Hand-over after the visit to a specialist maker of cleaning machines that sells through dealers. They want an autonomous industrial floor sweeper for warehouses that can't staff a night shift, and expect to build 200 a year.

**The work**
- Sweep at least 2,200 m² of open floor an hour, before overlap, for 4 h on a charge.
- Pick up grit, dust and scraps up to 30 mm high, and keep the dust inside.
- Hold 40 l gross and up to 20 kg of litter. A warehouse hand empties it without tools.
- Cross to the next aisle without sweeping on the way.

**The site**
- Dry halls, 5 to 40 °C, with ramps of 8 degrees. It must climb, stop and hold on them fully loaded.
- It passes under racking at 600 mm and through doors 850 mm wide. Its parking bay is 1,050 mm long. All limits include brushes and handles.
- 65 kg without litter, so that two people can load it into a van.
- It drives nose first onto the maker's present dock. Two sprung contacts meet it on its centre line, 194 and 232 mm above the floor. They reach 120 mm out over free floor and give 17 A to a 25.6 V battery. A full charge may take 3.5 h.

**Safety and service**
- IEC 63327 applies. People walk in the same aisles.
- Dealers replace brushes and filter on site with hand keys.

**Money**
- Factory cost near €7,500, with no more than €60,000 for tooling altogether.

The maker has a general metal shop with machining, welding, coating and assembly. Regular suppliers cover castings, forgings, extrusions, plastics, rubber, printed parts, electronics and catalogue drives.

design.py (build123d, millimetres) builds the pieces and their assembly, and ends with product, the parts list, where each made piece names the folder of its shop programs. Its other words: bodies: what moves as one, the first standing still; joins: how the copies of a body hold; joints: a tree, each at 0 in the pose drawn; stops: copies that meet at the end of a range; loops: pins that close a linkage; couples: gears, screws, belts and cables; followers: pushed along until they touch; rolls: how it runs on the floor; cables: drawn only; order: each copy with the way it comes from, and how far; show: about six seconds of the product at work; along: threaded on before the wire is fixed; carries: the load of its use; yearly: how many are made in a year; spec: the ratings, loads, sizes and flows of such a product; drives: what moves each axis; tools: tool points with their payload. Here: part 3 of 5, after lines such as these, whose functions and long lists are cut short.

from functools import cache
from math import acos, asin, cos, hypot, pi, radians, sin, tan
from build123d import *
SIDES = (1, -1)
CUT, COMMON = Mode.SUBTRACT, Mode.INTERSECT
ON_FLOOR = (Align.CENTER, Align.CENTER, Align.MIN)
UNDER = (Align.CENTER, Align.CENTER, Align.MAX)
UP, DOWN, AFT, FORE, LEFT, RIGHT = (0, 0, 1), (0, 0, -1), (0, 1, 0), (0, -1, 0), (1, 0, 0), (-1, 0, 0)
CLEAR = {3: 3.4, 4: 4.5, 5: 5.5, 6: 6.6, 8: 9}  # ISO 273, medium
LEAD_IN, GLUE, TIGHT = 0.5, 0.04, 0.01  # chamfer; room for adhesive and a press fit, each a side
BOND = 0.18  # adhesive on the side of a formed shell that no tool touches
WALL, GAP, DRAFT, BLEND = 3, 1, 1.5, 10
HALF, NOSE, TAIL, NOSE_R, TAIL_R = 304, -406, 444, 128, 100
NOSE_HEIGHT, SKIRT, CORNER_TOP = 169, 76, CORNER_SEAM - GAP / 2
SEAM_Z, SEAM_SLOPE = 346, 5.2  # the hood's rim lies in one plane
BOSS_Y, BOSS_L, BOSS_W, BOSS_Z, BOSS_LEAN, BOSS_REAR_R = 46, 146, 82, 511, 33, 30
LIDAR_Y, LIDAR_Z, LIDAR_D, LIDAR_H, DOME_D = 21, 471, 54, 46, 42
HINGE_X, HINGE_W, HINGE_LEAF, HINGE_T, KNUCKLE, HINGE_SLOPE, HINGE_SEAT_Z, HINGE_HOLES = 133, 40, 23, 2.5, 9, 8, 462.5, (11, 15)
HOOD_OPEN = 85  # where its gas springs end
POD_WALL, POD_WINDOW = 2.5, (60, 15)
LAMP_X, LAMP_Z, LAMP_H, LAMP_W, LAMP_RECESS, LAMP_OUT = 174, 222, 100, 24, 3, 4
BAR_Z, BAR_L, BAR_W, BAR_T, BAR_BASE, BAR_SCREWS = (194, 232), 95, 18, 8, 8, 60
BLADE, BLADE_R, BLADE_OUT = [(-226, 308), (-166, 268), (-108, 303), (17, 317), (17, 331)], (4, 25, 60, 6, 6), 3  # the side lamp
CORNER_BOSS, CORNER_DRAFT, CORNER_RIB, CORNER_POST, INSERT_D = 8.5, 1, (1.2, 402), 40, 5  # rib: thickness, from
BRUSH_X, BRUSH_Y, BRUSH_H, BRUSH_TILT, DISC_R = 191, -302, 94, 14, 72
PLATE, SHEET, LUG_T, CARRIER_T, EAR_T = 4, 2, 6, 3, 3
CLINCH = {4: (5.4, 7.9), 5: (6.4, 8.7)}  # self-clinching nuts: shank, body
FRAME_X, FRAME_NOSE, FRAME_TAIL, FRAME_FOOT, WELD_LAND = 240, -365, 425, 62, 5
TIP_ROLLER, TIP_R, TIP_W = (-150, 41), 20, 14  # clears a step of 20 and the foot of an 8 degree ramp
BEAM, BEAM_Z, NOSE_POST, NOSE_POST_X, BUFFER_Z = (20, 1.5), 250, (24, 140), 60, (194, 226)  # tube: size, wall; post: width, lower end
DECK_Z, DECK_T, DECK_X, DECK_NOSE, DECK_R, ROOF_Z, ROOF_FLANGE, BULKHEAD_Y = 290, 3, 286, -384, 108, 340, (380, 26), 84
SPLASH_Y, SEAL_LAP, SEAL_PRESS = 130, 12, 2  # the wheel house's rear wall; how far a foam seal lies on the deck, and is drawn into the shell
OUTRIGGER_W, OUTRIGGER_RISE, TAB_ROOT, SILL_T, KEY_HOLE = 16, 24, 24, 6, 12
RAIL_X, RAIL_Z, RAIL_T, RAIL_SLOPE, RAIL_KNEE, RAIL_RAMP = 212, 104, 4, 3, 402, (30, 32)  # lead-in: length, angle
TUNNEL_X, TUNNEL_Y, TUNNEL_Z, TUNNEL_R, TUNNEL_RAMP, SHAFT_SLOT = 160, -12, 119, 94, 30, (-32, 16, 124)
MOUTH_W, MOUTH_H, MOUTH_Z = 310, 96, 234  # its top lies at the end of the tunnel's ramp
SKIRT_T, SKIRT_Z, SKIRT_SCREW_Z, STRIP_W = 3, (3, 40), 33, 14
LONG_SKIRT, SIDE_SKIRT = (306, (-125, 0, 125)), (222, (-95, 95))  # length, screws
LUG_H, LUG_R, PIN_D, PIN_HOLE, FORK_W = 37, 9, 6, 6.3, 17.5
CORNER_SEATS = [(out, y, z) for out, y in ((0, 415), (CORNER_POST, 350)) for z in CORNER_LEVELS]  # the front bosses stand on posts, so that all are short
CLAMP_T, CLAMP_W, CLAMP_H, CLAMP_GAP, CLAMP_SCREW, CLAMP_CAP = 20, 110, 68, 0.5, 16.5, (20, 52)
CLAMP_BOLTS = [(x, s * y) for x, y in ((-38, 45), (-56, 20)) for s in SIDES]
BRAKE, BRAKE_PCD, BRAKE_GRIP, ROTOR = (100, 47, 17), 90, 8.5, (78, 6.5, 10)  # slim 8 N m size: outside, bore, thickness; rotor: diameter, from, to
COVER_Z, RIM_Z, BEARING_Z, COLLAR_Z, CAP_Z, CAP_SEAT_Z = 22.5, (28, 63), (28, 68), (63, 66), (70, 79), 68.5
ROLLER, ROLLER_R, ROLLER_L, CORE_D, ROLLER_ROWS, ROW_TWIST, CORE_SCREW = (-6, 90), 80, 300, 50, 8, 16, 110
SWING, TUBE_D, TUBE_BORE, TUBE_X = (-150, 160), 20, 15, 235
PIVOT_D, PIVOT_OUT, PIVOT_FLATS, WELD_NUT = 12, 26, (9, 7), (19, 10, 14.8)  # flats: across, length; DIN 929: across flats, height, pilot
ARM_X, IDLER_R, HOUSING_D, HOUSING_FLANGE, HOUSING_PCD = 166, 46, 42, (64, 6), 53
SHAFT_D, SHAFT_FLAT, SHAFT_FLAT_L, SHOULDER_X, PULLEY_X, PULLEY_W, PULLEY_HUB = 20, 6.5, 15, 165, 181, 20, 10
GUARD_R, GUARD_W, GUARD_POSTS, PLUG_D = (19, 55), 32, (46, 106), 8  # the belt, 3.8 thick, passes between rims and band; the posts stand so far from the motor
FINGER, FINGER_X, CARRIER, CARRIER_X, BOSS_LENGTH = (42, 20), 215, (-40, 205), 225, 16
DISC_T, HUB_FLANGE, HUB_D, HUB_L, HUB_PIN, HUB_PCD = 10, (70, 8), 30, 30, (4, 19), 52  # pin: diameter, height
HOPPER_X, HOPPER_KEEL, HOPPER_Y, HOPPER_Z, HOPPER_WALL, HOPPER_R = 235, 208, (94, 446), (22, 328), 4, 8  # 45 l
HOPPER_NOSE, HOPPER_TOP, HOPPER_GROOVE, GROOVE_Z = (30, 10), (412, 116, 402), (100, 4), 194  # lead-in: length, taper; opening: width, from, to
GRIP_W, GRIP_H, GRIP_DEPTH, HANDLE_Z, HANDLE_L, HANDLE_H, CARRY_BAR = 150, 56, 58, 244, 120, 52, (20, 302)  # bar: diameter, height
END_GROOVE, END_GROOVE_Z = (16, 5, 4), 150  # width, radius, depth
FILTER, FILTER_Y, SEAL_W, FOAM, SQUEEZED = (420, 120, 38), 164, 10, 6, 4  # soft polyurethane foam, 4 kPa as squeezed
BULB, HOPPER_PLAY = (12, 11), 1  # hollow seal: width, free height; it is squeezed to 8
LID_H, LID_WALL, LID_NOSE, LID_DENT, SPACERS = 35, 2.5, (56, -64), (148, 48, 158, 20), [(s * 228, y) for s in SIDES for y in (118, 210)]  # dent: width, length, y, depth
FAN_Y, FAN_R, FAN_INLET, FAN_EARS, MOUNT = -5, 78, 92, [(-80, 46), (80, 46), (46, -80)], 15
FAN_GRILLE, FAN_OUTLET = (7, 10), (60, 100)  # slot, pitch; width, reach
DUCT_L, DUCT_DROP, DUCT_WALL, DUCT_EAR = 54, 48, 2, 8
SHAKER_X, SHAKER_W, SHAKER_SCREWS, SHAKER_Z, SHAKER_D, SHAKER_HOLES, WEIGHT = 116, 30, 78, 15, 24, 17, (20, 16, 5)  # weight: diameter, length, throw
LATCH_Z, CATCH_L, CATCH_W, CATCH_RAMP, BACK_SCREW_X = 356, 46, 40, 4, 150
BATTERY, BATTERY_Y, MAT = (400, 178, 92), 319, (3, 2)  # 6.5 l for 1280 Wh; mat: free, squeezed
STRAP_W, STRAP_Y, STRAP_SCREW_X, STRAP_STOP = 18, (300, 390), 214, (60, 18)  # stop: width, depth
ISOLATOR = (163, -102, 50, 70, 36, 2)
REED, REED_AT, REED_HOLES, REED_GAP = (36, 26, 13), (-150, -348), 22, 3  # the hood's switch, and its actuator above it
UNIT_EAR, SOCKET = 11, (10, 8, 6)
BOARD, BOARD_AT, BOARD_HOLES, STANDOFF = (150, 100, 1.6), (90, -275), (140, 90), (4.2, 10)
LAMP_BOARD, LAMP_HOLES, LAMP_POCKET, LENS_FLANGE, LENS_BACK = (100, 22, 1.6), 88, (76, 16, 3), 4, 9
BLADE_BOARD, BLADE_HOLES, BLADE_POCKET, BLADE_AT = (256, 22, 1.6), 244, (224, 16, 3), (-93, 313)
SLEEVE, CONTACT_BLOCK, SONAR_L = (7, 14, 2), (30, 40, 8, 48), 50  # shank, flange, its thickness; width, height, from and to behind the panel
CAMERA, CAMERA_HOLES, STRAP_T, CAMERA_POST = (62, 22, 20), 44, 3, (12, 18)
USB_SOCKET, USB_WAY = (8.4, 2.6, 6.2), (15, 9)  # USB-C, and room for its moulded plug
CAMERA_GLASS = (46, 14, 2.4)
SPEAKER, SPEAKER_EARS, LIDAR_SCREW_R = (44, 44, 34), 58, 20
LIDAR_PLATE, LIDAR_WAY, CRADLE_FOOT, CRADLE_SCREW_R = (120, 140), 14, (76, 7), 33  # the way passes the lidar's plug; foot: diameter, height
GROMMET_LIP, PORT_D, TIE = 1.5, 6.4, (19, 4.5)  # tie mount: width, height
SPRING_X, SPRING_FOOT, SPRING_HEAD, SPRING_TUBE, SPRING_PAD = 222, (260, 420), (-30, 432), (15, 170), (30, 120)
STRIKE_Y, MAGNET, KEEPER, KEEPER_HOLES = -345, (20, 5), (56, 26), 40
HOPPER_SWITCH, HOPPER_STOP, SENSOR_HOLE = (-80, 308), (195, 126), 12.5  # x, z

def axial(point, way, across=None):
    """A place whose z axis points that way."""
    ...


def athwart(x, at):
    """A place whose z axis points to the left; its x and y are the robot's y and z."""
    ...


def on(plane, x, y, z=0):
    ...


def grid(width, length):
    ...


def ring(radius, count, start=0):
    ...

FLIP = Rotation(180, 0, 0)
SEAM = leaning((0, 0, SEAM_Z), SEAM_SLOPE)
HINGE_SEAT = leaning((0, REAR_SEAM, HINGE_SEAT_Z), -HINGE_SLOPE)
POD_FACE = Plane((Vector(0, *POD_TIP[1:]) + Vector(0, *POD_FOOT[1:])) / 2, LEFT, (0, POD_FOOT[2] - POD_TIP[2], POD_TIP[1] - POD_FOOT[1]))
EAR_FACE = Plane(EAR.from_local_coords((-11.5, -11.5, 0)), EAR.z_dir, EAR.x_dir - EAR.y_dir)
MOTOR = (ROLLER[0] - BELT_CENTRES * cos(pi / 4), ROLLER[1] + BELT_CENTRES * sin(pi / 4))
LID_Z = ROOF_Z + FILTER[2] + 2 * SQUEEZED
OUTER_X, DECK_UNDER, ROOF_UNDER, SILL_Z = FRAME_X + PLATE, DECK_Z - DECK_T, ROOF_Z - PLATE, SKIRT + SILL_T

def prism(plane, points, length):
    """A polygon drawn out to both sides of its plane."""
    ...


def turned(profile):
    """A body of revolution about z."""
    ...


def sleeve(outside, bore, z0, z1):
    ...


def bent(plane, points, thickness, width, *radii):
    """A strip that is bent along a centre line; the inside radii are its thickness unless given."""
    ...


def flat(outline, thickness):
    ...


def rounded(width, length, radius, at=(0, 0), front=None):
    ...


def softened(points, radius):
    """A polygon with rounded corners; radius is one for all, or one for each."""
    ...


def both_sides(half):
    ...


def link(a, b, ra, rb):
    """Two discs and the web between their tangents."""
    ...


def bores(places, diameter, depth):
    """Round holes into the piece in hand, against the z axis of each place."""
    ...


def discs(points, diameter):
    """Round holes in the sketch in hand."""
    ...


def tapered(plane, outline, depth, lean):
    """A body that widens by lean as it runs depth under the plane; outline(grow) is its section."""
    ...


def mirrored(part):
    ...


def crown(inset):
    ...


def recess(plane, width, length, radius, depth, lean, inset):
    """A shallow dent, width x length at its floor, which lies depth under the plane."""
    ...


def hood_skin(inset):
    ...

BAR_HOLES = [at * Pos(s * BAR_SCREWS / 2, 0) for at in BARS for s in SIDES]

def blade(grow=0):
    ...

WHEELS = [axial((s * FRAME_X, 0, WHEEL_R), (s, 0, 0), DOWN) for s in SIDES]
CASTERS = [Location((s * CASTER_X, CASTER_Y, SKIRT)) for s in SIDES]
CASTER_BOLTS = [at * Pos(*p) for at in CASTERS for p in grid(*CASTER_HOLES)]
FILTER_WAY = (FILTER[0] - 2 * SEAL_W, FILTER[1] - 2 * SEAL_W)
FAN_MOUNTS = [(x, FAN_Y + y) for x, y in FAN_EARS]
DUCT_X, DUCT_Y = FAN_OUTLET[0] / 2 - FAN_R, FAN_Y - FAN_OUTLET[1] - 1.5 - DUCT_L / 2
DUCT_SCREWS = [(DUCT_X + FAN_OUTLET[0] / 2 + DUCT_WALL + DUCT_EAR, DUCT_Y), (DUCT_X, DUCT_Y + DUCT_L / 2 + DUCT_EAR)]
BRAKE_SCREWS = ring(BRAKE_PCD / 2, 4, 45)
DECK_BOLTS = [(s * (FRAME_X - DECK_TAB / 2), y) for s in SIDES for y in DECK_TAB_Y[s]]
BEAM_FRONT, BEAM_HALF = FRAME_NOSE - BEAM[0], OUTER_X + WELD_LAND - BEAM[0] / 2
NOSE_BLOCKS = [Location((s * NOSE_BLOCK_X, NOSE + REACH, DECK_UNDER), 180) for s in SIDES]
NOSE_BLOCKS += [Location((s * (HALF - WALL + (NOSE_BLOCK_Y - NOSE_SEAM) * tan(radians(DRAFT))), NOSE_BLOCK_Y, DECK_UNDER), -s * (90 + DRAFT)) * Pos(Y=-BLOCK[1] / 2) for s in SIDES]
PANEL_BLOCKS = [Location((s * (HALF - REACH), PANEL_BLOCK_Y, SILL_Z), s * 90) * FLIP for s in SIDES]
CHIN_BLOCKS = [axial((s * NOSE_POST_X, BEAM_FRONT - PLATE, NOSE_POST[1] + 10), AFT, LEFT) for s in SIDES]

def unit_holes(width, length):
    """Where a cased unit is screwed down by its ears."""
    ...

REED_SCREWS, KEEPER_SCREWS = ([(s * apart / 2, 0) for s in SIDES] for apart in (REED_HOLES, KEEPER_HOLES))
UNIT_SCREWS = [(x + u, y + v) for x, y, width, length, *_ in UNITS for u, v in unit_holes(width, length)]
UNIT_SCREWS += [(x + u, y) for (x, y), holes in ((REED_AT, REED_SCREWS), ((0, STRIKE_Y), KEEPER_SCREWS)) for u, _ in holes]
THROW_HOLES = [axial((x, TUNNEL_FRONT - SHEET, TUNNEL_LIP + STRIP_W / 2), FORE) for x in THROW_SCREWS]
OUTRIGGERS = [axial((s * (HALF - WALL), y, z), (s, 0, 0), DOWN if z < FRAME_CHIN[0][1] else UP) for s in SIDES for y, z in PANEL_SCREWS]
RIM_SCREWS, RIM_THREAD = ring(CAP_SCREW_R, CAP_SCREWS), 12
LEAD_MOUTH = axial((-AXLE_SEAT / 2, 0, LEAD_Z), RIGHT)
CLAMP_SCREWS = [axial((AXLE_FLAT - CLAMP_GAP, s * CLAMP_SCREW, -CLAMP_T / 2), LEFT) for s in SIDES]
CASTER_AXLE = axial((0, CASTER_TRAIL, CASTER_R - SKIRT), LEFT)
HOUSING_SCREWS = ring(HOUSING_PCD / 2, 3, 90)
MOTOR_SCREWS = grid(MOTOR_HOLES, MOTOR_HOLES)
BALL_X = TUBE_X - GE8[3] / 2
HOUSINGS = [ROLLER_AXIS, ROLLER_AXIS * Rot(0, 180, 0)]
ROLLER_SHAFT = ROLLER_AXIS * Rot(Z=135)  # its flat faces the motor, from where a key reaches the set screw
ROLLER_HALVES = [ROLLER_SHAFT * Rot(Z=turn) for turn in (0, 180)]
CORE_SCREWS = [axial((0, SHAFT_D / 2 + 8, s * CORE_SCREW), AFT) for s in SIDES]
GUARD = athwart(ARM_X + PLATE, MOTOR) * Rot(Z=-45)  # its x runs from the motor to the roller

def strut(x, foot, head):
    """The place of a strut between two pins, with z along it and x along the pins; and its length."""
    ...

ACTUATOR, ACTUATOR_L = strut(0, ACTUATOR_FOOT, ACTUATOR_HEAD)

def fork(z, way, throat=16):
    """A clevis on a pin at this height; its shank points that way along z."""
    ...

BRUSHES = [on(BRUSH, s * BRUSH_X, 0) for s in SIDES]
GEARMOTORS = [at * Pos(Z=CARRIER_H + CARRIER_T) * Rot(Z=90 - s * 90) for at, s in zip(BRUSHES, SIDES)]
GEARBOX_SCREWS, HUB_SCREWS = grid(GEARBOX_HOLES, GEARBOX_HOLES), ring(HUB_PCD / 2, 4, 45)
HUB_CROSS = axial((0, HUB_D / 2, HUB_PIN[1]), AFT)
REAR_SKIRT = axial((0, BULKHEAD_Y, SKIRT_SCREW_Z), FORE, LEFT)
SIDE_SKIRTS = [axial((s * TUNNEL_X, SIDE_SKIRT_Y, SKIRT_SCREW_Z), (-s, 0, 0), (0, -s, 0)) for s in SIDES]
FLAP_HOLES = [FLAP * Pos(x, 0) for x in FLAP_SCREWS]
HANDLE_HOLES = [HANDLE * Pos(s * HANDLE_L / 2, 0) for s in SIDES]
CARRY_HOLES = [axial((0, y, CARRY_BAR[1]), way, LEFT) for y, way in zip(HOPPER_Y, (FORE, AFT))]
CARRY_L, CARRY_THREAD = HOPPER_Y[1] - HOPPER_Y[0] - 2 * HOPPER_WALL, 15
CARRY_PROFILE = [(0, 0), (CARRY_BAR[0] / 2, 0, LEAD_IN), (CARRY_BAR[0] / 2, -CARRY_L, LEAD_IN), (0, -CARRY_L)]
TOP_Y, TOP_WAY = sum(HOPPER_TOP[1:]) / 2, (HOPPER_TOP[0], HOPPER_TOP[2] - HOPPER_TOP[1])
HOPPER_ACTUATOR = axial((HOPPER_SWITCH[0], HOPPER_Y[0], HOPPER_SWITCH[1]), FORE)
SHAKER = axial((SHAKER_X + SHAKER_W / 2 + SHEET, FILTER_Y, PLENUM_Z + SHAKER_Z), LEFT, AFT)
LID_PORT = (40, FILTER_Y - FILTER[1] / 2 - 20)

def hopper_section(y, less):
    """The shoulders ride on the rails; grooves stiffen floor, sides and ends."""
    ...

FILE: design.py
@cache
def hopper_body(inset):
    front, rear = HOPPER_Y[0] + inset, HOPPER_Y[1] - inset
    in_grip = lambda y: body.edges().filter_by(lambda e: abs(e.center().Y - y) < 0.01 and abs(e.center().X) < GRIP_W and abs(e.center().Z - HANDLE_Z) < GRIP_H - 10)
    with BuildPart() as body:
        for y, less in ((front, HOPPER_NOSE[1] * (1 - inset / HOPPER_NOSE[0])), (HOPPER_Y[0] + HOPPER_NOSE[0], 0), (rear, 0)):
            with BuildSketch(Plane.XZ.offset(-y)):
                add(hopper_section(y, less))
                if inset:
                    offset(amount=-inset)
        loft(ruled=True)
        fillet(body.edges().group_by(Axis.Y)[0] + body.edges().group_by(Axis.Y)[-1], HOPPER_R - 1 - inset)
        add(recess(Plane(axial((0, HOPPER_Y[1], HANDLE_Z), AFT, LEFT)), GRIP_W, GRIP_H, 15, GRIP_DEPTH, 10, inset), mode=CUT)
        fillet(in_grip(rear), HOPPER_R - 1 - inset)
        fillet(in_grip(rear - GRIP_DEPTH), 3 + inset)
        add([recess(Plane(axial((0, y, END_GROOVE_Z), way, LEFT)), 3 * HOPPER_X, *END_GROOVE, 55, inset) for y, way in zip(HOPPER_Y, (FORE, AFT))], mode=CUT)
    return body.part


def make_hopper():
    """Open at the top, where it is carried and tipped out. Its tapered front finds the rails."""
    with BuildPart() as hopper:
        add(hopper_body(0))
        add(hopper_body(HOPPER_WALL), mode=CUT)
        with BuildSketch(Plane.XZ.offset(-HOPPER_Y[0])):
            add(rounded(MOUTH_W, MOUTH_H, 10, (0, MOUTH_Z)))
        extrude(amount=-2 * HOPPER_WALL, mode=CUT)
        with BuildSketch(Plane.XY.offset(HOPPER_Z[1])):
            add(rounded(*TOP_WAY, 20, (0, TOP_Y)))
        extrude(amount=-2 * HOPPER_WALL, mode=CUT)
        bores(HANDLE_HOLES, CLEAR[5], HOPPER_WALL + 1)
        bores(CARRY_HOLES, CLEAR[6], HOPPER_WALL + 1)
        bores([HOPPER_ACTUATOR], SENSOR_HOLE, HOPPER_WALL + 1)
    return hopper.part


def make_carry_bar():
    """Runs over the hopper's centre of mass, so that it hangs upright."""
    with BuildPart() as bar:
        add(turned(CARRY_PROFILE))
        bores([Location(), FLIP * Pos(Z=CARRY_L)], 6, CARRY_THREAD)  # M6
    return bar.part


def make_handle():
    with BuildPart() as handle:
        with BuildLine(Plane.XZ) as bow:
            FilletPolyline(*both_sides([(HANDLE_L / 2, 0), (HANDLE_L / 2, HANDLE_H)]), radius=12)
        with BuildSketch(Plane.XY.shift_origin((HANDLE_L / 2, 0, 0))):
            Circle(5)
        sweep(path=bow.line)
        bores([Pos(s * HANDLE_L / 2, 0) * FLIP for s in SIDES], 5, 10)
    return handle.part


def seal(width, length, thickness):
    with BuildPart() as frame:
        with BuildSketch():
            RectangleRounded(width + 2 * SEAL_W, length + 2 * SEAL_W, 8)
            RectangleRounded(width, length, 5, mode=CUT)
        extrude(amount=thickness)
    return frame.part


def bulb_seal(width, length, radius):
    """A hollow D section, bent round an opening of this size. It is drawn free, and without the hollow inside its 1 mm wall"""
    base, height = BULB
    out = base / 2 + 2
    with BuildPart() as frame:
        with BuildSketch(Plane.XZ):
            with Locations((width / 2 + out, 0)):
                SlotOverall(2 * height, base, rotation=90)
            split(bisect_by=Plane.XZ, keep=Keep.BOTTOM)
        sweep(path=rounded(width + 2 * out, length + 2 * out, radius + out).wire())
    return frame.part


def make_mouth_seal():
    return bulb_seal(MOUTH_W, MOUTH_H - 4, 10)


def make_hopper_seal():
    return bulb_seal(*TOP_WAY, 20)


def make_filter_seal():
    return seal(*FILTER_WAY, FOAM)


def make_fan_seal():
    return sleeve(FAN_INLET + 20, FAN_INLET, 0, FOAM)


def make_filter():
    """A pleated panel in its frame; the pack reaches down into the roof's opening, which locates it."""
    with BuildPart() as panel:
        with BuildSketch():
            RectangleRounded(*FILTER[:2], 8)
        extrude(amount=FILTER[2])
        with BuildSketch():
            RectangleRounded(FILTER_WAY[0] - 1, FILTER_WAY[1] - 1, 5)
        extrude(amount=-SQUEEZED - PLATE)
        with Locations((0, 0, FILTER[2])), GridLocations(10, 0, FILTER_WAY[0] // 10 - 1, 1):
            Box(3, FILTER_WAY[1] - 12, FILTER[2], align=UNDER, mode=CUT)
    return panel.part


def lid_plan(grow):
    x, y0, y1 = FILTER[0] / 2 + grow, FILTER_Y - FILTER[1] / 2 - grow, FILTER_Y + FILTER[1] / 2 + grow
    half = [(LID_NOSE[0] + grow, LID_NOSE[1] - grow), (LID_NOSE[0] + grow, y0), (x, y0), (x, y1)]
    radii = (50 + grow, 20 - grow, 15 + grow, 15 + grow)
    return softened(both_sides(half), radii + radii[::-1])


def make_plenum_floor():
    with BuildPart() as floor:
        with BuildSketch():
            add(lid_plan(2))
            add([link((0, y), (x, y), 12, 12) for x, y in SPACERS])
            add(rounded(*FILTER_WAY, 5, (0, FILTER_Y)), mode=CUT)
            add([rounded(SHAKER_W, 30, 4, (SHAKER_X, FILTER_Y + s * (SHAKER_SCREWS / 2 + 5))) for s in SIDES])
            for k in range(-4, 5):  # a grille over the fan's inlet
                with Locations((k * FAN_GRILLE[1], FAN_Y)):
                    SlotOverall(2 * int((FAN_INLET**2 / 4 - (abs(k) * FAN_GRILLE[1] + 1) ** 2) ** 0.5), FAN_GRILLE[0], rotation=90, mode=CUT)
            discs([*SPACERS, *((SHAKER_X, FILTER_Y + s * SHAKER_SCREWS / 2) for s in SIDES)], CLEAR[4])
            discs([LID_PORT], PORT_D)
        extrude(amount=WALL)
    return floor.part


def lid_body(inset, below=0):
    lean, (width, length, y, depth) = 5, LID_DENT
    with BuildPart() as body:
        add(tapered(Plane.XY.offset(LID_H - inset), lambda g: lid_plan(g - inset - (LID_H - inset) * tan(radians(lean))), LID_H - inset + below, lean))
        fillet(body.edges().group_by(Axis.Z)[-1], 7 - inset)
        add(recess(Plane.XY.offset(LID_H).shift_origin((0, y, LID_H)), width, length, 10, depth, 15, inset), mode=CUT)  # room for the controls' contact blocks
        for z, radius in ((LID_H - inset, 7 - inset), (LID_H - depth - inset, 4 + inset)):
            fillet(body.edges().filter_by(lambda e: abs(e.center().Z - z) < 0.01 and abs(e.center().X) < width / 2 + 10 and abs(e.center().Y - y) < length / 2 + 10), radius)
    return body.part


def make_plenum_lid():
    with BuildPart() as lid:
        add(lid_body(0))
        add(lid_body(LID_WALL), mode=CUT)
    return lid.part


def make_shaker_bar():
    """About the motor's face: x to the rear, y up."""
    with BuildPart() as bar:
        with BuildSketch(Plane.XZ.offset(SHAKER_Z)):
            with Locations((0, -SHEET - SHAKER_W / 2)):
                RectangleRounded(SHAKER_SCREWS + 16, SHAKER_W, 4)
                discs([(s * SHAKER_SCREWS / 2, 0) for s in SIDES], CLEAR[4])
        extrude(amount=-SHEET)
        add(bent(Plane.YZ, [(SHEET / 2 - SHAKER_Z, -SHEET - 1), (SHEET / 2 - SHAKER_Z, SHEET / 2), (9, SHEET / 2)], SHEET, SHAKER_W))
        bores([Pos(Z=SHEET)], 7, SHEET)
        bores([Pos(s * SHAKER_HOLES / 2, 0, SHEET) for s in SIDES], CLEAR[3], SHEET)
    return bar.part


def make_shaker_motor():
    with BuildPart() as motor:
        add(turned([(1.55, 1.5), (3.2, 1.5), (3.2, 0), (SHAKER_D / 2, 0, 1), (SHAKER_D / 2, -32, 1), (0, -32), (0, -20), (1.55, -20)]))
        bores([Pos(s * SHAKER_HOLES / 2, 0) for s in SIDES], 3, 4)
    return motor.part


def make_shaker_shaft():
    return turned([(0, -19.9), (1.5, -19.9), (1.5, 6 + WEIGHT[1], 0.3), (0, 6 + WEIGHT[1])])


WEIGHT_SCREW = axial((0, -WEIGHT[0] / 2, WEIGHT[1] / 2), FORE)


def make_shaker_weight():
    with BuildPart() as weight:
        Cylinder(WEIGHT[0] / 2, WEIGHT[1], align=ON_FLOOR)
        bores([Pos(0, WEIGHT[2], WEIGHT[1])], 3, WEIGHT[1])
        bores([WEIGHT_SCREW], 3, WEIGHT[0] / 2 + WEIGHT[2])  # M3
    return weight.part


FAN_H = LID_Z - SQUEEZED - DECK_Z - MOUNT


def make_fan_casing():
    """The scroll draws from above and blows forward into the duct."""
    with BuildPart() as casing:
        for wall, mode in ((0, Mode.ADD), (2.5, CUT)):
            with BuildSketch(Plane.XY.offset(20 + wall)):
                Circle(FAN_R - wall)
                with Locations((DUCT_X, 0)):
                    Rectangle(FAN_OUTLET[0] - 2 * wall, FAN_OUTLET[1], align=(Align.CENTER, Align.MAX))
            extrude(amount=FAN_H - 28 - 2 * wall, mode=mode)
        with Locations((DUCT_X, 3 - FAN_OUTLET[1], 20)), GridLocations(9, 0, 6, 1):  # finger guard
            Box(3, 6, FAN_H - 28, align=ON_FLOOR)
        add(sleeve(FAN_INLET + 20, FAN_INLET, FAN_H - 8, FAN_H))
        bores([Pos(Z=FAN_H)], FAN_INLET, 12)
        Cylinder(32, 20, align=ON_FLOOR)
        with BuildSketch():
            add([link((0, 0), p, 16, 8) for p in FAN_EARS])
            discs(FAN_EARS, CLEAR[4])
        extrude(amount=EAR_T)
        bores([Pos(Z=23)], 8.1, 18)
    return casing.part


def make_exhaust_duct():
    """Leads the fan's air down through the deck, clear of the electrics, and out to the right behind the side brush."""
    width, top = FAN_OUTLET[0] + 2 * DUCT_WALL, MOUNT + FAN_H - 8 + DUCT_WALL
    with BuildPart() as duct:
        for wall, mode in ((0, Mode.ADD), (DUCT_WALL, CUT)):
            with BuildPart(mode=mode) as way:
                with Locations((0, 0, wall - DUCT_DROP)):
                    Box(width - 2 * wall, DUCT_L - 2 * wall, top + DUCT_DROP - 2 * wall, align=ON_FLOOR)
                fillet(way.edges().group_by(Axis.Z)[-1].sort_by(Axis.Y)[0], 45 - wall)
                fillet(way.edges().group_by(Axis.Z)[0].sort_by(Axis.X)[-1], 40 - wall)
        with Locations((0, DUCT_L / 2, MOUNT + 20)):  # the inlet stands 1.5 off the fan, which shakes on its mounts
            Box(FAN_OUTLET[0], 2 * DUCT_WALL, FAN_H - 28, align=ON_FLOOR, mode=CUT)
        with Locations((-width / 2, 0, DUCT_WALL - DUCT_DROP)):
            Box(2 * DUCT_WALL, DUCT_L - 2 * DUCT_WALL, DUCT_DROP - 2 * DUCT_WALL - DECK_T, align=ON_FLOOR, mode=CUT)
        ears = [(x - DUCT_X, y - DUCT_Y) for x, y in DUCT_SCREWS]
        with BuildSketch():
            RectangleRounded(width + 6, DUCT_L + 6, 3)
            with Locations(*ears):
                Circle(DUCT_EAR)
            Rectangle(width - 2 * DUCT_WALL, DUCT_L - 2 * DUCT_WALL, mode=CUT)
            discs(ears, CLEAR[4])
        extrude(amount=SHEET)
    return duct.part


def make_impeller():
    with BuildPart() as impeller:
        add(turned([(0, 5.1), (4, 5.1), (4, 24), (FAN_R - 10, 24), (FAN_R - 10, 26), (14, 26), (6, 40), (0, 40)]))
        with Locations((0, 0, 26)), PolarLocations(FAN_R - 25, 11):
            Box(32, 1.5, FAN_H - 39, rotation=(0, 0, 40), align=ON_FLOOR)
    return impeller.part


def make_rubber_mount():
    with BuildPart() as mount:
        add(turned([(0, -6), (2, -6), (2, 0), (7.5, 0), (7.5, MOUNT), (0, MOUNT)]))
        bores([Pos(Z=MOUNT)], 4, 6)
    return mount.part


def make_spacer(length):
    with BuildPart() as post:
        with BuildSketch():
            RegularPolygon(4, 6, major_radius=False)
        extrude(amount=length)
        Cylinder(2, 5, align=UNDER)
        bores([Pos(Z=length)], 4, 10)
    return post.part


def make_thumb_screw():
    return turned([(0, -10), (2, -10, LEAD_IN), (2, 0), (4, 0), (4, 6), (8, 6, LEAD_IN), (8, 9.5, LEAD_IN), (0, 9.5)])


def make_catch_pivot():
    """The spring lies in its head."""
    return turned([(0, -10), (2.5, -10, LEAD_IN), (2.5, 0), (9, 0), (9, 0.4), (5, 0.4), (5, 8.1), (9, 8.1), (9, 14, 1), (0, 14)])


def make_turn_catch():
    """Hangs down behind the hopper. Its ramps of 15 degrees draw the hopper onto the seal, and its spring takes up the scatter of the hopper's length."""
    crest = CATCH_W / 2 - CATCH_RAMP / tan(radians(15))
    with BuildPart() as catch:
        with BuildSketch(Plane.XY.offset(CATCH_RAMP)):
            add(softened(both_sides([(11, -11), (CATCH_W / 2, CATCH_L - 16), (CATCH_W / 2, CATCH_L)]), (9, 0, 0, 0, 0, 9)))
            discs([(0, 0)], 10.1)
        extrude(amount=4)
        add(prism(Plane.XZ.offset(8 - CATCH_L), both_sides([(crest, 0.1), (CATCH_W / 2, CATCH_RAMP)]), 16))
        with Locations((0, CATCH_L / 2 + 5, CATCH_RAMP + 4)):
            Box(4, CATCH_L - 12, 8, align=ON_FLOOR)
    return catch.part


# ======== Battery and electrics ========

BATTERY_Z = ROOF_Z + MAT[1]
BATTERY_PLUG = Vector(BATTERY[0] / 2 - 8, 364, BATTERY_Z + 22)


def make_battery():
    with BuildPart() as battery:
        Box(*BATTERY, align=ON_FLOOR)
        fillet(battery.edges(), 4)
        with Locations(BATTERY_PLUG - Vector(0, BATTERY_Y, BATTERY_Z)):  # the socket is sunk in its left end
            Box(16, 18, 30, align=(Align.MIN, Align.CENTER, Align.CENTER), mode=CUT)
    return battery.part


def make_battery_mat():
    return flat(rounded(BATTERY[0] - 10, BATTERY[1] - 10, 8), MAT[0])


def battery_strap(y):
    """Its stop is turned down over the nearer end of the battery."""
    x, top, stop = BATTERY[0] / 2 + SHEET / 2 + 0.5, MAT[1] + BATTERY[2] + SHEET / 2, BATTERY[1] / 2 - abs(y - BATTERY_Y) + SHEET / 2 + 0.5
    with BuildPart() as strap:
        add(bent(Plane.XZ, both_sides([(STRAP_SCREW_X + 8, SHEET / 2), (x, SHEET / 2), (x, top)]), SHEET, STRAP_W))
        add(bent(Plane.YZ, [(0, top), (-stop, top), (-stop, top - STRAP_STOP[1])], SHEET, STRAP_STOP[0]))
        bores([Pos(s * STRAP_SCREW_X, 0, SHEET) for s in SIDES], CLEAR[4], SHEET)
    return strap.part


def make_front_strap():
    return battery_strap(STRAP_Y[0])


def make_battery_strap():
    """It stays on: the battery slides out forward, between the filter's spacers."""
    return battery_strap(STRAP_Y[1])


def make_port_grommet():
    r, lip = PORT_D / 2, GROMMET_LIP
    return turned([(1.5, -lip), (r + lip, -lip, LEAD_IN), (r + lip, 0), (r, 0), (r, WALL), (r + lip, WALL), (r + lip, WALL + lip, LEAD_IN), (1.5, WALL + lip)])


def make_tie_mount():
    """The tie that goes through it and round the cables is left out"""
    with BuildPart() as mount:
        with BuildSketch():
            RectangleRounded(TIE[0], TIE[0], 2)
        extrude(amount=1.5)
        Box(9, 9, TIE[1], align=ON_FLOOR)
        with Locations((0, 0, 1.5)):
            Box(9, 5, 1.5, align=ON_FLOOR, mode=CUT)
    return mount.part


def socket_of(unit, k):
    """Where the k-th lead leaves a cased unit; the sockets stand in a row on its top."""
    x, y, width, length, height, count = unit
    pitch = SOCKET[1] + 2
    return (x + (k - (count - 1) / 2) * (pitch + 2), y + length / 2 - UNIT_EAR - 8, DECK_Z + height + SOCKET[2]) if width > 60 else (x, y + (k - (count - 1) / 2) * pitch, DECK_Z + height + SOCKET[2])


def make_cased_unit(unit):
    x, y, width, length, height, count = unit
    with BuildPart() as case:
        with BuildSketch():
            RectangleRounded(width, length, 3)
            discs(unit_holes(width, length), CLEAR[4])
        extrude(amount=SHEET)
        Box(width, length - 2 * UNIT_EAR, height, align=ON_FLOOR)
        if width > 60:  # cooling fins
            with Locations((0, -10, height)), GridLocations(10, 0, width // 10 - 1, 1):
                Box(6, length - 2 * UNIT_EAR - 24, 8, align=UNDER, mode=CUT)
        with Locations(*(Vector(socket_of(unit, k)) - Vector(x, y, DECK_Z) for k in range(count))):
            Box(*SOCKET, align=UNDER)
    return case.part


def make_reed():
    """The hood's switch and its coded actuator have the same case."""
    with BuildPart() as case:
        with BuildSketch():
            RectangleRounded(*REED[:2], 3)
        extrude(amount=REED[2])
        with Locations(*((*p, REED[2]) for p in REED_SCREWS)):
            CounterBoreHole(CLEAR[4] / 2, 4.2, REED[2] - SHEET, REED[2])
    return case.part


def make_isolator():
    with BuildPart() as switch:
        add(make_cased_unit(ISOLATOR))
        with Locations((15, 0, ISOLATOR[4])):
            Cylinder(9, 6, align=ON_FLOOR)
            Box(6, 36, 18, align=ON_FLOOR)
    return switch.part


BOARD_Z = DECK_UNDER + STANDOFF[1]
PLUG_ROWS = {42: ["right side lamp", "supply", "actuator", "shaker", "switched supply", "fan", "safety relay", "left side lamp"], 0: ["computer", "dock"],
             -42: ["sonar", "right lamp", "drivers", "controls", "charge relay", "left lamp"]}  # by their y on the control board
PLUGS = {name: ((k / (len(row) - 1) - 0.5) * (112 if y else 132), y) for y, row in PLUG_ROWS.items() for k, name in enumerate(row)}


def make_control_board():
    with BuildPart() as board:
        with BuildSketch():
            RectangleRounded(*BOARD[:2], 3)
            discs(grid(*BOARD_HOLES), 3.2)
        extrude(amount=BOARD[2])
    return board.part


def make_speaker():
    width, length, height = SPEAKER
    with BuildPart() as speaker:
        with BuildSketch():
            SlotOverall(SPEAKER_EARS + 12, 14)
            discs([(s * SPEAKER_EARS / 2, 0) for s in SIDES], CLEAR[4])
        extrude(amount=SHEET)
        with BuildSketch():
            RectangleRounded(width, length, 5)
        extrude(amount=height)
        with Locations((0, 0, height)):
            Cone(8, 19, 6, align=UNDER, mode=CUT)
    return speaker.part


# ======== What the shells carry ========

# A lens stands on the shell's inner face, with z inward and its board along x
FRONT_LAMPS = [axial((s * LAMP_X, NOSE + LAMP_RECESS + WALL, LAMP_Z), AFT, UP) for s in SIDES]
SIDE_LAMPS = [axial((s * (HALF - WALL), *BLADE_AT), (-s, 0, 0), SEAM.y_dir) for s in SIDES]
LAMPS = [at * Pos(Z=LENS_BACK) for at in FRONT_LAMPS + SIDE_LAMPS]
FRONT_FLANGE = (LAMP_H + 9, LAMP_W + 5)
LAMP_SCREWS, BLADE_SCREWS = ([(s * apart / 2, 0) for s in SIDES] for apart in (LAMP_HOLES, BLADE_HOLES))
LAMP_PILOT = 2.4


def make_front_lens():
    with BuildPart() as lens:
        with BuildSketch():
            SlotOverall(*FRONT_FLANGE)
        extrude(amount=LENS_BACK)
        with BuildSketch():
            SlotOverall(LAMP_H, LAMP_W)
        extrude(amount=-WALL - LAMP_OUT)
        with BuildSketch(Plane.XY.offset(LENS_BACK)):
            RectangleRounded(*LAMP_POCKET[:2], 4)
        extrude(amount=-LAMP_POCKET[2], mode=CUT)
        bores([Pos(*p, LENS_BACK) for p in LAMP_SCREWS], LAMP_PILOT, LENS_BACK)
    return lens.part


def blade_flange():
    with BuildSketch() as flange:
        add(blade(LENS_FLANGE))
        with Locations(BLADE_AT):
            RectangleRounded(BLADE_BOARD[0] + 4, BLADE_BOARD[1] + 4, 4, rotation=SEAM_SLOPE)
        offset(amount=4)
        offset(amount=-4)
    return flange.sketch


@cache
def make_side_lens_left():
    """A row of LEDs lies behind it from tip to tail."""
    back = Plane(LAMPS[2])
    with BuildPart() as lens:
        with BuildSketch(Plane.YZ.offset(HALF - WALL)):
            add(blade_flange())
        extrude(amount=-LENS_BACK)
        with BuildSketch(Plane.YZ.offset(HALF - WALL)):
            add(blade())
        extrude(amount=WALL + BLADE_OUT)
        with BuildSketch(back):
            RectangleRounded(*BLADE_POCKET[:2], 4)
        extrude(amount=-BLADE_POCKET[2], mode=CUT)
        bores([on(back, *p) for p in BLADE_SCREWS], LAMP_PILOT, LENS_BACK)
    return lens.part


def make_side_lens_right():
    return mirrored(make_side_lens_left())


def led_board(size, screws):
    with BuildPart() as board:
        with BuildSketch():
            RectangleRounded(*size[:2], 3)
            discs(screws, 3.2)
        extrude(amount=size[2])
    return board.part


def make_lamp_board():
    return led_board(LAMP_BOARD, LAMP_SCREWS)


def make_blade_board():
    return led_board(BLADE_BOARD, BLADE_SCREWS)


BAR_POINTS, BAR_THREAD = [(s * BAR_SCREWS / 2, 0) for s in SIDES], 5.4


def make_bar_base():
    with BuildPart() as base:
        with BuildSketch():
            SlotOverall(BAR_L + 4, BAR_W + 4)
            discs(BAR_POINTS, SLEEVE[0] + 0.5)
        extrude(amount=BAR_BASE)
    return base.part


def make_charging_bar():
    with BuildPart() as bar:
        with BuildSketch():
            SlotOverall(BAR_L, BAR_W)
        extrude(amount=BAR_T)
        bores([Pos(*p) * FLIP for p in BAR_POINTS], 4, BAR_THREAD)  # M4
    return bar.part


SLEEVE_PROFILE = [(CLEAR[4] / 2, -WALL - BAR_BASE), (SLEEVE[0] / 2, -WALL - BAR_BASE, 0.3), (SLEEVE[0] / 2, 0), (SLEEVE[1] / 2, 0), (SLEEVE[1] / 2, SLEEVE[2], 0.3), (CLEAR[4] / 2, SLEEVE[2])]


def make_bar_sleeve():
    """Carries the current and the nut's force from the terminal to the bar, so that no plastic lies in the joint."""
    return turned(SLEEVE_PROFILE)


def make_ring_terminal():
    with BuildPart() as terminal:
        with BuildSketch():
            add(link((0, 0), (9, 0), 4, 2.5))
            discs([(0, 0)], 4.3)
        extrude(amount=0.8)
        with Locations(axial((8, 0, 3), LEFT)):
            Cylinder(3, 10, align=ON_FLOOR)
    return terminal.part


# A camera's face is its origin, with z outward
CAMERAS = [on(POD_FACE, 0, 0, -POD_WALL)] + [Pos(X=s * BOND / 2) * axial(*((s * v.X, v.Y, v.Z) for v in (EAR_FACE.origin, EAR_FACE.z_dir, EAR_FACE.x_dir))) * Pos(Z=-WALL - BOND) for s in SIDES]
CAMERA_SCREWS, POST_SCREWS = ([(s * x, 0) for s in SIDES] for x in (CAMERA_HOLES / 2, (CAMERA[0] + GAP + CAMERA_POST[0]) / 2))


def make_depth_camera():
    with BuildPart() as camera:
        with BuildSketch():
            RectangleRounded(*CAMERA[:2], 6)
        extrude(amount=-CAMERA[2])
        bores([Pos(*p, -CAMERA[2]) * FLIP for p in CAMERA_SCREWS], 3, 6)
        with BuildSketch():  # its cover glass, parted between projector and imagers
            SlotOverall(*CAMERA_GLASS[:2])
            Rectangle(0.6, CAMERA_GLASS[1], mode=CUT)
        extrude(amount=CAMERA_GLASS[2])
        with BuildSketch(Plane.XY.offset(-CAMERA[2])):
            SlotOverall(*USB_SOCKET[:2])
        extrude(amount=USB_SOCKET[2], mode=CUT)
    return camera.part


def make_camera_post():
    """Bonded to the shell beside the camera, which it centres; about its insert."""
    with BuildPart() as post:
        Box(*CAMERA_POST, CAMERA[2], align=UNDER)
        chamfer(post.edges().group_by(Axis.Z)[-1], LEAD_IN)
        bores([Location()], 4, 7)  # for an M3 insert
    return post.part


def make_camera_strap():
    """With its two outer screws out, it comes away backward with the camera."""
    with BuildPart() as strap:
        with BuildSketch():
            RectangleRounded(2 * POST_SCREWS[0][0] + CAMERA_POST[0], CAMERA_POST[1], 5)
            RectangleRounded(*USB_WAY, 3, mode=CUT)
            discs(CAMERA_SCREWS + POST_SCREWS, CLEAR[3])
        extrude(amount=STRAP_T)
    return strap.part


LIDAR = Location((0, LIDAR_Y, LIDAR_Z))
LIDAR_SCREWS, CRADLE_SCREWS = ring(LIDAR_SCREW_R, 3, -90), ring(CRADLE_SCREW_R, 3, 90)


def make_lidar_base():
    with BuildPart() as base:
        add(turned([(0, 0), (LIDAR_D / 2, 0, 1), (LIDAR_D / 2, LIDAR_H - 3, 1), (DOME_D / 2 + 2, LIDAR_H - 3), (DOME_D / 2 + 1, LIDAR_H), (0, LIDAR_H)]))
        bores([Pos(*p) * FLIP for p in LIDAR_SCREWS], 3, 7)
    return base.part


def make_lidar_dome():
    with BuildPart() as dome:
        with Locations((0, 0, LIDAR_H + 2)):
            Sphere(DOME_D / 2)
        split(bisect_by=Plane.XY.offset(LIDAR_H))
    return dome.part


def make_lidar_cradle():
    r, top, foot, rise = LIDAR_D / 2 + 0.5, BOSS_Z - WALL - LIDAR_Z, CRADLE_FOOT[0] / 2, CRADLE_FOOT[1]
    with BuildPart() as cradle:
        add(turned([(r, 0, LEAD_IN), (r, top, LEAD_IN), (r + 7, top), (r + 7, top - 3), (r + 2.5, top - 7), (r + 2.5, rise), (foot, rise), (foot, 0)]))
        bores([Pos(*p) * FLIP for p in CRADLE_SCREWS], 4, rise)  # for M3 inserts
    return cradle.part


def make_lidar_plate():
    """The lidar stands on it, on thermal paste, and gives its heat off through it."""
    with BuildPart() as plate:
        with BuildSketch():
            RectangleRounded(*LIDAR_PLATE, 10)
            discs([(0, 0)], LIDAR_WAY)
            discs(LIDAR_SCREWS + CRADLE_SCREWS, CLEAR[3])
        extrude(amount=STRAP_T)
    return plate.part


def panel_unit(thread, length, head):
    """A threaded barrel that goes through a wall from outside; head is its half section above the wall."""
    return turned([(0, -length), (thread / 2, -length, LEAD_IN), (thread / 2, 0), *head])


CONTROL_D, CONTROL_L, KEY_BARREL, SENSOR_L = 22, 30, 20, 20


def make_stop_button():
    with BuildPart() as button:
        add(panel_unit(CONTROL_D, CONTROL_L, [(14, 0), (14, 2), (11, 2), (11, 6), (17, 6), (19, 8), (19, 19), (0, 20)]))
        fillet(button.edges().filter_by(GeomType.CIRCLE).sort_by(Axis.Z)[-1], 3)
    return button.part


def make_start_button():
    return panel_unit(CONTROL_D, CONTROL_L, [(14, 0), (14, 7, 1), (10, 7), (10, 6), (0, 6)])


def make_key_switch():
    with BuildPart() as switch:
        add(panel_unit(CONTROL_D, CONTROL_L, [(14, 0), (14, 8, 1), (11, 8), (11, KEY_BARREL, 1), (0, KEY_BARREL)]))
        with Locations((0, 0, KEY_BARREL)):
            Box(2.5, 18, 8, align=ON_FLOOR)
    return switch.part


def make_contact_block():
    """Clips onto a control's barrel behind its nut."""
    width, height, start, end = CONTACT_BLOCK
    with BuildPart() as block:
        with BuildSketch(Plane.XY.offset(-start)):
            RectangleRounded(width, height, 2)
        extrude(amount=start - end)
        bores([Pos(Z=-start)], CONTROL_D, CONTROL_L - start)
    return block.part


def make_sensor(thread, length=SENSOR_L, rim=1.5, face=0.8):
    """Its rim and its face stand so far out from the wall."""
    return panel_unit(thread, length, [(thread / 2 + 1.5, 0), (thread / 2 + 1.5, rim, LEAD_IN), (thread / 2 - 1, rim), (thread / 2 - 1, face), (0, face)])


HINGE_AXIS_Z = HINGE_T + KNUCKLE / 2 - 1
HINGES = [on(HINGE_SEAT, s * HINGE_X, 0) for s in SIDES]
HINGE_PIN = on(HINGE_SEAT, 0, 0, HINGE_AXIS_Z).position


def hinge_leaf(side, knuckles):
    with BuildPart() as leaf:
        with BuildSketch():
            add(rounded(HINGE_W, HINGE_LEAF - KNUCKLE / 2 - 0.5, 1, (0, side * (HINGE_LEAF + KNUCKLE / 2 + 0.5) / 2)))
            with Locations(*((x, side * 4) for x, _ in knuckles)):
                Rectangle(knuckles[0][1], 7)
        extrude(amount=HINGE_T)
        for x, length in knuckles:
            with Locations(axial((x, 0, HINGE_AXIS_Z), LEFT)):
                Cylinder(KNUCKLE / 2, length)
        with Locations(axial((0, 0, HINGE_AXIS_Z), LEFT)):
            Cylinder(2 if side > 0 else 2.05, HINGE_W, mode=Mode.ADD if side > 0 else CUT)
        with Locations(*((s * HINGE_HOLES[0], side * HINGE_HOLES[1], HINGE_T) for s in SIDES)):
            CounterSinkHole(CLEAR[4] / 2, 4.5, HINGE_T, 90)
    return leaf.part


def make_fixed_leaf():
    return hinge_leaf(1, [(s * 3 * HINGE_W / 8, HINGE_W / 4) for s in SIDES])


def make_hood_leaf():
    return hinge_leaf(-1, [(0, HINGE_W / 2 - 0.3)])


SPRINGS, (SPRING_SHUT, _) = zip(*(strut(s * SPRING_X, SPRING_FOOT, SPRING_HEAD) for s in SIDES))
SPRING_STROKE = ((Vector(0, *SPRING_HEAD) - HINGE_PIN).rotate(Axis.X, -HOOD_OPEN) + HINGE_PIN - Vector(0, *SPRING_FOOT)).length - SPRING_SHUT
SPRING_GUIDE = SPRING_SHUT - SPRING_TUBE[1] - 8


def make_spring_rod():
    """Its piston meets the tube's guide when the hood is open."""
    piston = SPRING_GUIDE + SPRING_STROKE
    with BuildPart() as rod:
        add(fork(0, 1))
        add(turned([(0, 20), (3, 20), (3, piston), (6, piston), (6, piston + 8), (0, piston + 8)]))
    return rod.part


def make_spring_tube():
    r, top = SPRING_TUBE[0] / 2, SPRING_SHUT - 20
    with BuildPart() as tube:
        add(fork(SPRING_SHUT, -1))
        add(turned([(0, top), (r, top, 1), (r, top - SPRING_TUBE[1], 1), (3.05, top - SPRING_TUBE[1]), (3.05, SPRING_GUIDE), (6.05, SPRING_GUIDE), (6.05, top - 8), (0, top - 8)]))
    return tube.part


@cache
def make_spring_lug_left():
    """Its long pad spreads the spring's force over the hood."""
    y, z = SPRING_HEAD
    with BuildPart() as lug:
        with BuildSketch(Plane.YZ.offset(SPRING_X)):
            add(link((y, z), (y, z + 50), LUG_R, 24))
            discs([SPRING_HEAD], PIN_HOLE)
        extrude(amount=LUG_T / 2, both=True)
        with Locations(Location((SPRING_X, y, z + 17), (5, 20, 0))):
            Box(*SPRING_PAD, 30, align=ON_FLOOR)
        add(Pos(Z=-BOND) * hood_skin(WALL), mode=COMMON)
    return lug.part


def make_spring_lug_right():
    return mirrored(make_spring_lug_left())


def under_hood(x, y):
    """A place on the crown's inner face; z points into the room."""
    point, normal = crown(WALL).find_intersection_points(Axis((x, y, BOSS_Z), DOWN))[0]
    return axial(point - normal * BOND / 2, -normal, LEFT)


STRIKE = Location((0, STRIKE_Y, DECK_Z + SHEET))
HOOD_ACTUATOR = Location((*REED_AT, DECK_Z + 2 * REED[2] + REED_GAP)) * FLIP

def make_hood_strike():
    """The shut hood stands on it; its magnet holds on the steel keeper."""
    r = MAGNET[0] / 2
    with BuildPart() as strike:
        with Locations(STRIKE):
            add(turned([(r + 3, 68), (r + 9, 88), (r + 9, 128), (r - 1, 128), (r - 1, 68)]))
        add(hood_skin(WALL), mode=COMMON)
        with Locations(STRIKE):
            add(turned([(r + 0.1, 0), (r + 3, 0), (r + 3, 68), (r - 1, 68), (r - 1, MAGNET[1]), (r + 0.1, MAGNET[1])]))
    return strike.part


def make_strike_keeper():
    with BuildPart() as keeper:
        with BuildSketch():
            RectangleRounded(*KEEPER, 4)
            discs(KEEPER_SCREWS, CLEAR[4])
        extrude(amount=SHEET)
    return keeper.part


def make_reed_post():
    """Hangs from the hood, and carries the switch's actuator."""
    with BuildPart() as post:
        with BuildSketch(Plane(HOOD_ACTUATOR)):
            RectangleRounded(REED[0], 12, 3)
        with BuildSketch(Plane(HOOD_ACTUATOR).offset(-80)):
            RectangleRounded(REED[0], 24, 3)
        loft()
        add(Pos(Z=-BOND) * hood_skin(WALL), mode=COMMON)
        bores([HOOD_ACTUATOR * Pos(*p) for p in REED_SCREWS], INSERT_D, 9)  # for M4 inserts
    return post.part


# ======== Standard parts ========

CAP_HEAD = {3: (5.5, 2.5), 4: (7, 3), 5: (8.5, 4), 6: (10, 5), 8: (13, 6)}  # head, key
BUTTON_HEAD = {3: (5.7, 1.65, 2), 4: (7.6, 2.2, 2.5), 6: (10.5, 3.3, 4)}  # head, height, key
NUT = (7, 3.2)  # M4: across flats, height
LOCK_NUT = {4: (7, 3.2, 5), 6: (10, 5.2, 7), 8: (13, 6.8, 9.2)}  # across flats, height of the hexagon and in all


def socketed(profile, top, key, depth):
    with BuildPart() as screw:
        add(turned(profile))
        with BuildSketch(Plane.XY.offset(top)):
            RegularPolygon(key / 2, 6, major_radius=False)
        extrude(amount=-depth, mode=CUT)
    return screw.part


def shank(d, length):
    return [(0, -length), (d / 2, -length, 0.12 * d)]


def make_cap_screw(d, length):
    head, key = CAP_HEAD[d]
    return socketed([*shank(d, length), (d / 2, 0), (head / 2, 0), (head / 2, d, d / 10), (0, d)], d, key, 0.55 * d)


def make_button_screw(d, length):
    head, height, key = BUTTON_HEAD[d]
    return socketed([*shank(d, length), (d / 2, 0), (head / 2, 0), (head / 2, 0.15 * height), (0.42 * head, 0.55 * height), (0.22 * head, height), (0, height)], height, key, 0.6 * height)


def make_countersunk_screw(length):
    return socketed([*shank(4, length), (2, -2.48), (4.48, 0), (0, 0)], 0, 2.5, 1.75)


def make_set_screw(d, length):
    return socketed([*shank(d, length), (d / 2, 0), (0, 0)], 0, d / 2, 0.39 * length)


def make_tapping_screw():
    return socketed([(0, -9.5), (0.3, -9.5), (1.45, -7.2), (1.45, 0), (2.75, 0), (2.75, 1.4), (1.8, 2.4), (0, 2.4)], 2.4, 2, 1.2)


def make_nut(d, across_flats, height, collar=0):
    with BuildPart() as nut:
        with BuildSketch():
            RegularPolygon(across_flats / 2, 6, major_radius=False)
        extrude(amount=height)
        if collar:
            Cylinder(0.45 * across_flats, collar, align=ON_FLOOR)
        Cylinder(d / 2, 30, mode=CUT)
    return nut.part


def make_clinch_nut(d):
    neck, body = CLINCH[d]
    return turned([(d / 2, -0.9), (neck / 2, -0.9), (neck / 2, 0), (body / 2, 0), (body / 2, 2), (d / 2, 2)])


def make_stud(d, length):
    return turned([*shank(d, length), (d / 2, 0), (0, 0)])


def make_washer(bore, outside, thickness):
    return sleeve(outside, bore, 0, thickness)


def make_dowel(d, length):
    return turned([(0, 0), (d / 2, 0, d / 10), (d / 2, length, d / 10), (0, length)])


def make_inner_ring(size):
    return sleeve(size[3], size[0], 0, size[2])


def make_outer_ring(size):
    return turned([(size[3] / 2 + 0.2, 0), (size[1] / 2, 0, 0.3), (size[1] / 2, size[2], 0.3), (size[3] / 2 + 0.2, size[2])])


def make_clevis_pin():
    """About the middle of its grip; the groove takes a DIN 6799 clip."""
    z = FORK_W / 2
    return turned([(0, z + 2), (5, z + 2, LEAD_IN), (5, z), (PIN_D / 2, z), (PIN_D / 2, -z - 0.1), (2, -z - 0.1), (2, -z - 0.85), (PIN_D / 2, -z - 0.85), (PIN_D / 2, -z - 2.5, LEAD_IN), (0, -z - 2.5)])


def make_e_clip():
    with BuildPart() as clip:
        with BuildSketch():
            Circle(4.5)
            Circle(2, mode=CUT)
            Rectangle(6, 3.3, align=(Align.MIN, Align.CENTER), mode=CUT)
        extrude(amount=0.7)
    return clip.part


def make_insert(d=4, length=6):
    return sleeve(d + 1, d, -length, 0)


def make_standoff():
    return sleeve(STANDOFF[0], 3, 0, STANDOFF[1])


def make_rubber_foot(height):
    return turned([(0, 0), (6, 0), (5, -height), (0, -height)])


def make_magnet():
    return turned([(0, 0), (MAGNET[0] / 2, 0, 0.2), (MAGNET[0] / 2, MAGNET[1], 0.2), (0, MAGNET[1])])


# ======== Where the copies lie. A screw's z axis points out of the work ========


def around(frames, points, z=0, turn=Location()):
    return [at * Pos(*p, z) * turn for at in frames for p in points]


def lifted(places, z, turn=Location()):
    return [at * Pos(Z=z) * turn for at in places]


HERE = [Location()]
ARM_FACE = ARM_X + PLATE
MOTOR_FACE = athwart(ARM_X, MOTOR)
BLOCKS = NOSE_BLOCKS + PANEL_BLOCKS + CHIN_BLOCKS
CLEVISES = [ACTUATOR * Rot(Y=90), ACTUATOR * Pos(Z=ACTUATOR_L) * Rot(Y=-90), *(at * Pos(Z=z) * Rot(Y=s * turn) for z, turn in ((0, 90), (SPRING_SHUT, -90)) for at, s in zip(SPRINGS, SIDES))]
SHAKER_BOLTS = [Location((SHAKER_X, FILTER_Y + s * SHAKER_SCREWS / 2, LID_Z)) for s in SIDES]
STUDS = lifted(BAR_HOLES, -WALL, FLIP)
SLEEVE_TOPS = lifted(STUDS, SLEEVE[2])
TERMINALS = [SLEEVE_TOPS[1] * Rot(Z=-55), SLEEVE_TOPS[2] * Rot(Z=-90)]
PIVOTS = [axial((s * OUTER_X, *pivot), (s, 0, 0), AFT) for pivot in (SWING, CARRIER) for s in SIDES]
TIP_ROLLERS = [axial((s * FRAME_X, *TIP_ROLLER), (-s, 0, 0)) for s in SIDES]
WHEEL_TIES = [axial((s * FRAME_X, BULKHEAD_Y - 14, 150), (-s, 0, 0), AFT) for s in SIDES]
CAMERA_TIES = [axial((s * OUTER_X, y, 313), (s, 0, 0), UP) for s in SIDES for y in (110, 220)]
ROOF_TIE, POST_TIE = Location((239, FILTER_Y, ROOF_Z)), axial((-SPRING_X - LUG_T / 2, SPRING_FOOT[0], 372), RIGHT, UP)
HOOD_TIES = [under_hood(-110, y) for y in (250, 110, -110, -220)]
PULLEYS = [athwart(PULLEY_X, MOTOR), ROLLER_SHAFT * Pos(Z=PULLEY_X)]
SWITCH = axial((HOPPER_SWITCH[0], BULKHEAD_Y + SHEET, HOPPER_SWITCH[1]), AFT)
WEIGHT_AT = SHAKER * Pos(0, -WEIGHT[2], 6)
CORNER_INSERTS = [axial((s * (OUTER_X + out), y, z), (-s, 0, 0)) for s in SIDES for out, y, z in CORNER_SEATS]
FAN = Location((0, FAN_Y, DECK_Z + MOUNT))
PLACES = {
    "Side plate": [athwart(FRAME_X, (0, 0)), athwart(-OUTER_X, (0, 0))],
    "Sill": [Pos(Z=SKIRT), Pos(Z=SILL_Z) * Rot(Y=180)],
    "Hopper rail": [Pos(X=s * (FRAME_X + RAIL_X) / 2) for s in SIDES],
    "Nose post": CHIN_BLOCKS,
    "Nose buffer": [axial((s * NOSE_POST_X, BEAM_FRONT - PLATE, z), AFT) for s in SIDES for z in BUFFER_Z],
    **dict.fromkeys(["Tip stud", "Tip roller"], TIP_ROLLERS),
    "Tip nut": lifted(TIP_ROLLERS, -PLATE, FLIP),
    "Tunnel side": [athwart(TUNNEL_X, (0, 0)), athwart(-TUNNEL_X - SHEET, (0, 0))],
    "Outrigger": OUTRIGGERS,
    "Hinge pad": around(HINGES, [(0, HINGE_HOLES[1])], -WALL - LUG_T),
    "Spring post": [athwart(s * SPRING_X, SPRING_FOOT) for s in SIDES],
    "Splash plate": [axial((0, SPLASH_Y + SHEET, 0), FORE, LEFT), axial((0, SPLASH_Y, 0), AFT, RIGHT)],
    "Splash seal": [axial((0, SPLASH_Y + SHEET + FOAM, 0), FORE, LEFT), axial((0, SPLASH_Y + SHEET, 0), AFT, RIGHT)],
    "Flank seal": [Pos(Z=DECK_Z), Pos(Z=DECK_Z + FOAM) * Rot(Y=180)],
    "Deck tab": [Location((x, y, DECK_UNDER), -90 if x > 0 else 90) for x, y in DECK_BOLTS],
    "Deck bolt": around(HERE, DECK_BOLTS, DECK_Z),
    "Deck nut": around(HERE, UNIT_SCREWS + FAN_MOUNTS + DUCT_SCREWS, DECK_UNDER, FLIP),
    **dict.fromkeys(["Axle block", "Axle clamp", "Wheel axle", "Stator", "Magnet ring", "Brake body", "Brake disc", "Brake lever", "Encoder head", "Encoder ring", "Wheel rim", "Wheel cover", "Wheel cap", "Tyre"], WHEELS),
    **dict.fromkeys(["Cover bearing inner", "Cover bearing outer"], lifted(WHEELS, BEARING_Z[0])),
    **dict.fromkeys(["Cap bearing inner", "Cap bearing outer"], lifted(WHEELS, BEARING_Z[1])),
    "Block bolt": around(WHEELS, CLAMP_BOLTS, PLATE),
    "Brake screw": around(WHEELS, BRAKE_SCREWS, PLATE + BRAKE_GRIP),
    "Clamp screw": [at * screw * Pos(Z=CLAMP_GAP + CLAMP_CAP[0]) for at in WHEELS for screw in CLAMP_SCREWS],
    "Lead bush": [at * LEAD_MOUTH for at in WHEELS],
    "Lip seal": lifted(WHEELS, BEARING_Z[0] - 5),
    "Cover screw": around(WHEELS, RIM_SCREWS, COVER_Z, FLIP),
    "Cap screw": around(WHEELS, RIM_SCREWS, CAP_SEAT_Z),
    **dict.fromkeys(["Caster plate", "Caster fork"], CASTERS),
    "Caster wheel": [at * CASTER_AXLE for at in CASTERS],
    "Caster bolt": lifted(CASTER_BOLTS, SILL_T),
    "Caster nut": lifted(CASTER_BOLTS, -EAR_T, FLIP),
    "Lift finger": [athwart(FINGER_X, SWING), athwart(-FINGER_X - LUG_T, SWING)],
    "Lift pin": [axial((s * FINGER_X, SWING[0] + FINGER[0], SWING[1] + FINGER[1]), (s, 0, 0)) for s in SIDES],
    **dict.fromkeys(["Pivot ball", "Pivot race"], lifted(PIVOTS, BALL_X - OUTER_X)),
    **dict.fromkeys(["Pivot pin", "Weld nut"], PIVOTS),
    "Pivot nut": lifted(PIVOTS, WELD_NUT[1]),
    "Bearing housing": HOUSINGS,
    **dict.fromkeys(["Roller bearing inner", "Roller bearing outer"], lifted(HOUSINGS, SHOULDER_X)),
    "Housing screw": around(HOUSINGS, HOUSING_SCREWS, ARM_FACE + HOUSING_FLANGE[1]),
    "Roller half": ROLLER_HALVES,
    "Bristle row": [ROLLER_SHAFT * Rot(Z=360 * (k + 0.5) / ROLLER_ROWS) for k in range(ROLLER_ROWS)],
    "Core screw": [half * at for half in ROLLER_HALVES for at in CORE_SCREWS],
    "Guard post": around([GUARD], [(x, 0) for x in GUARD_POSTS]),
    "Guard screw": around([GUARD], [(x, 0) for x in GUARD_POSTS], GUARD_W + SHEET),
    "Motor screw": around([MOTOR_FACE], MOTOR_SCREWS, PLATE),
    "Clevis pin": CLEVISES,
    "Pin clip": lifted(CLEVISES, -FORK_W / 2 - 0.82, Rot(Z=90)),
    "Carrier arm": [athwart(CARRIER_X, CARRIER), athwart(-CARRIER_X - LUG_T, CARRIER)],
    "Carrier boss": lifted(PIVOTS[2:], TUBE_X - BOSS_LENGTH / 2 - OUTER_X),
    "Gearmotor": GEARMOTORS,
    **dict.fromkeys(["Gearmotor shaft", "Brush hub"], lifted(BRUSHES, BRUSH_H)),
    **dict.fromkeys(["Brush disc", "Brush cone"], BRUSHES),
    "Gearmotor screw": around(GEARMOTORS, GEARBOX_SCREWS, -CARRIER_T, FLIP),
    "Hub pin": [at * HUB_CROSS * FLIP for at in lifted(BRUSHES, BRUSH_H)],
    "Brush screw": around(BRUSHES, HUB_SCREWS, BRUSH_H - DISC_T, FLIP),
    "Throw nut": lifted(THROW_HOLES, -2 * SHEET, FLIP),
    "Throw screw": THROW_HOLES,
    "Flap nut": lifted(FLAP_HOLES, -SHEET, FLIP),
    "Flap washer": lifted(FLAP_HOLES, SKIRT_T),
    "Flap screw": lifted(FLAP_HOLES, SKIRT_T + 1),
    "Side skirt": SIDE_SKIRTS,
    "Side strip": lifted(SIDE_SKIRTS, SKIRT_T),
    "Skirt screw": around([REAR_SKIRT], [(x, 0) for x in LONG_SKIRT[1]], -SHEET, FLIP) + around(SIDE_SKIRTS, [(x, 0) for x in SIDE_SKIRT[1]], -SHEET, FLIP),
    "Hopper stop": [axial((s * HOPPER_STOP[0], BULKHEAD_Y + SHEET, HOPPER_STOP[1]), FORE) for s in SIDES],
    "Filter seal": [Location((0, FILTER_Y, z)) for z in (ROOF_Z, LID_Z - FOAM)],
    "Handle screw": lifted(HANDLE_HOLES, -HOPPER_WALL - 1, FLIP),
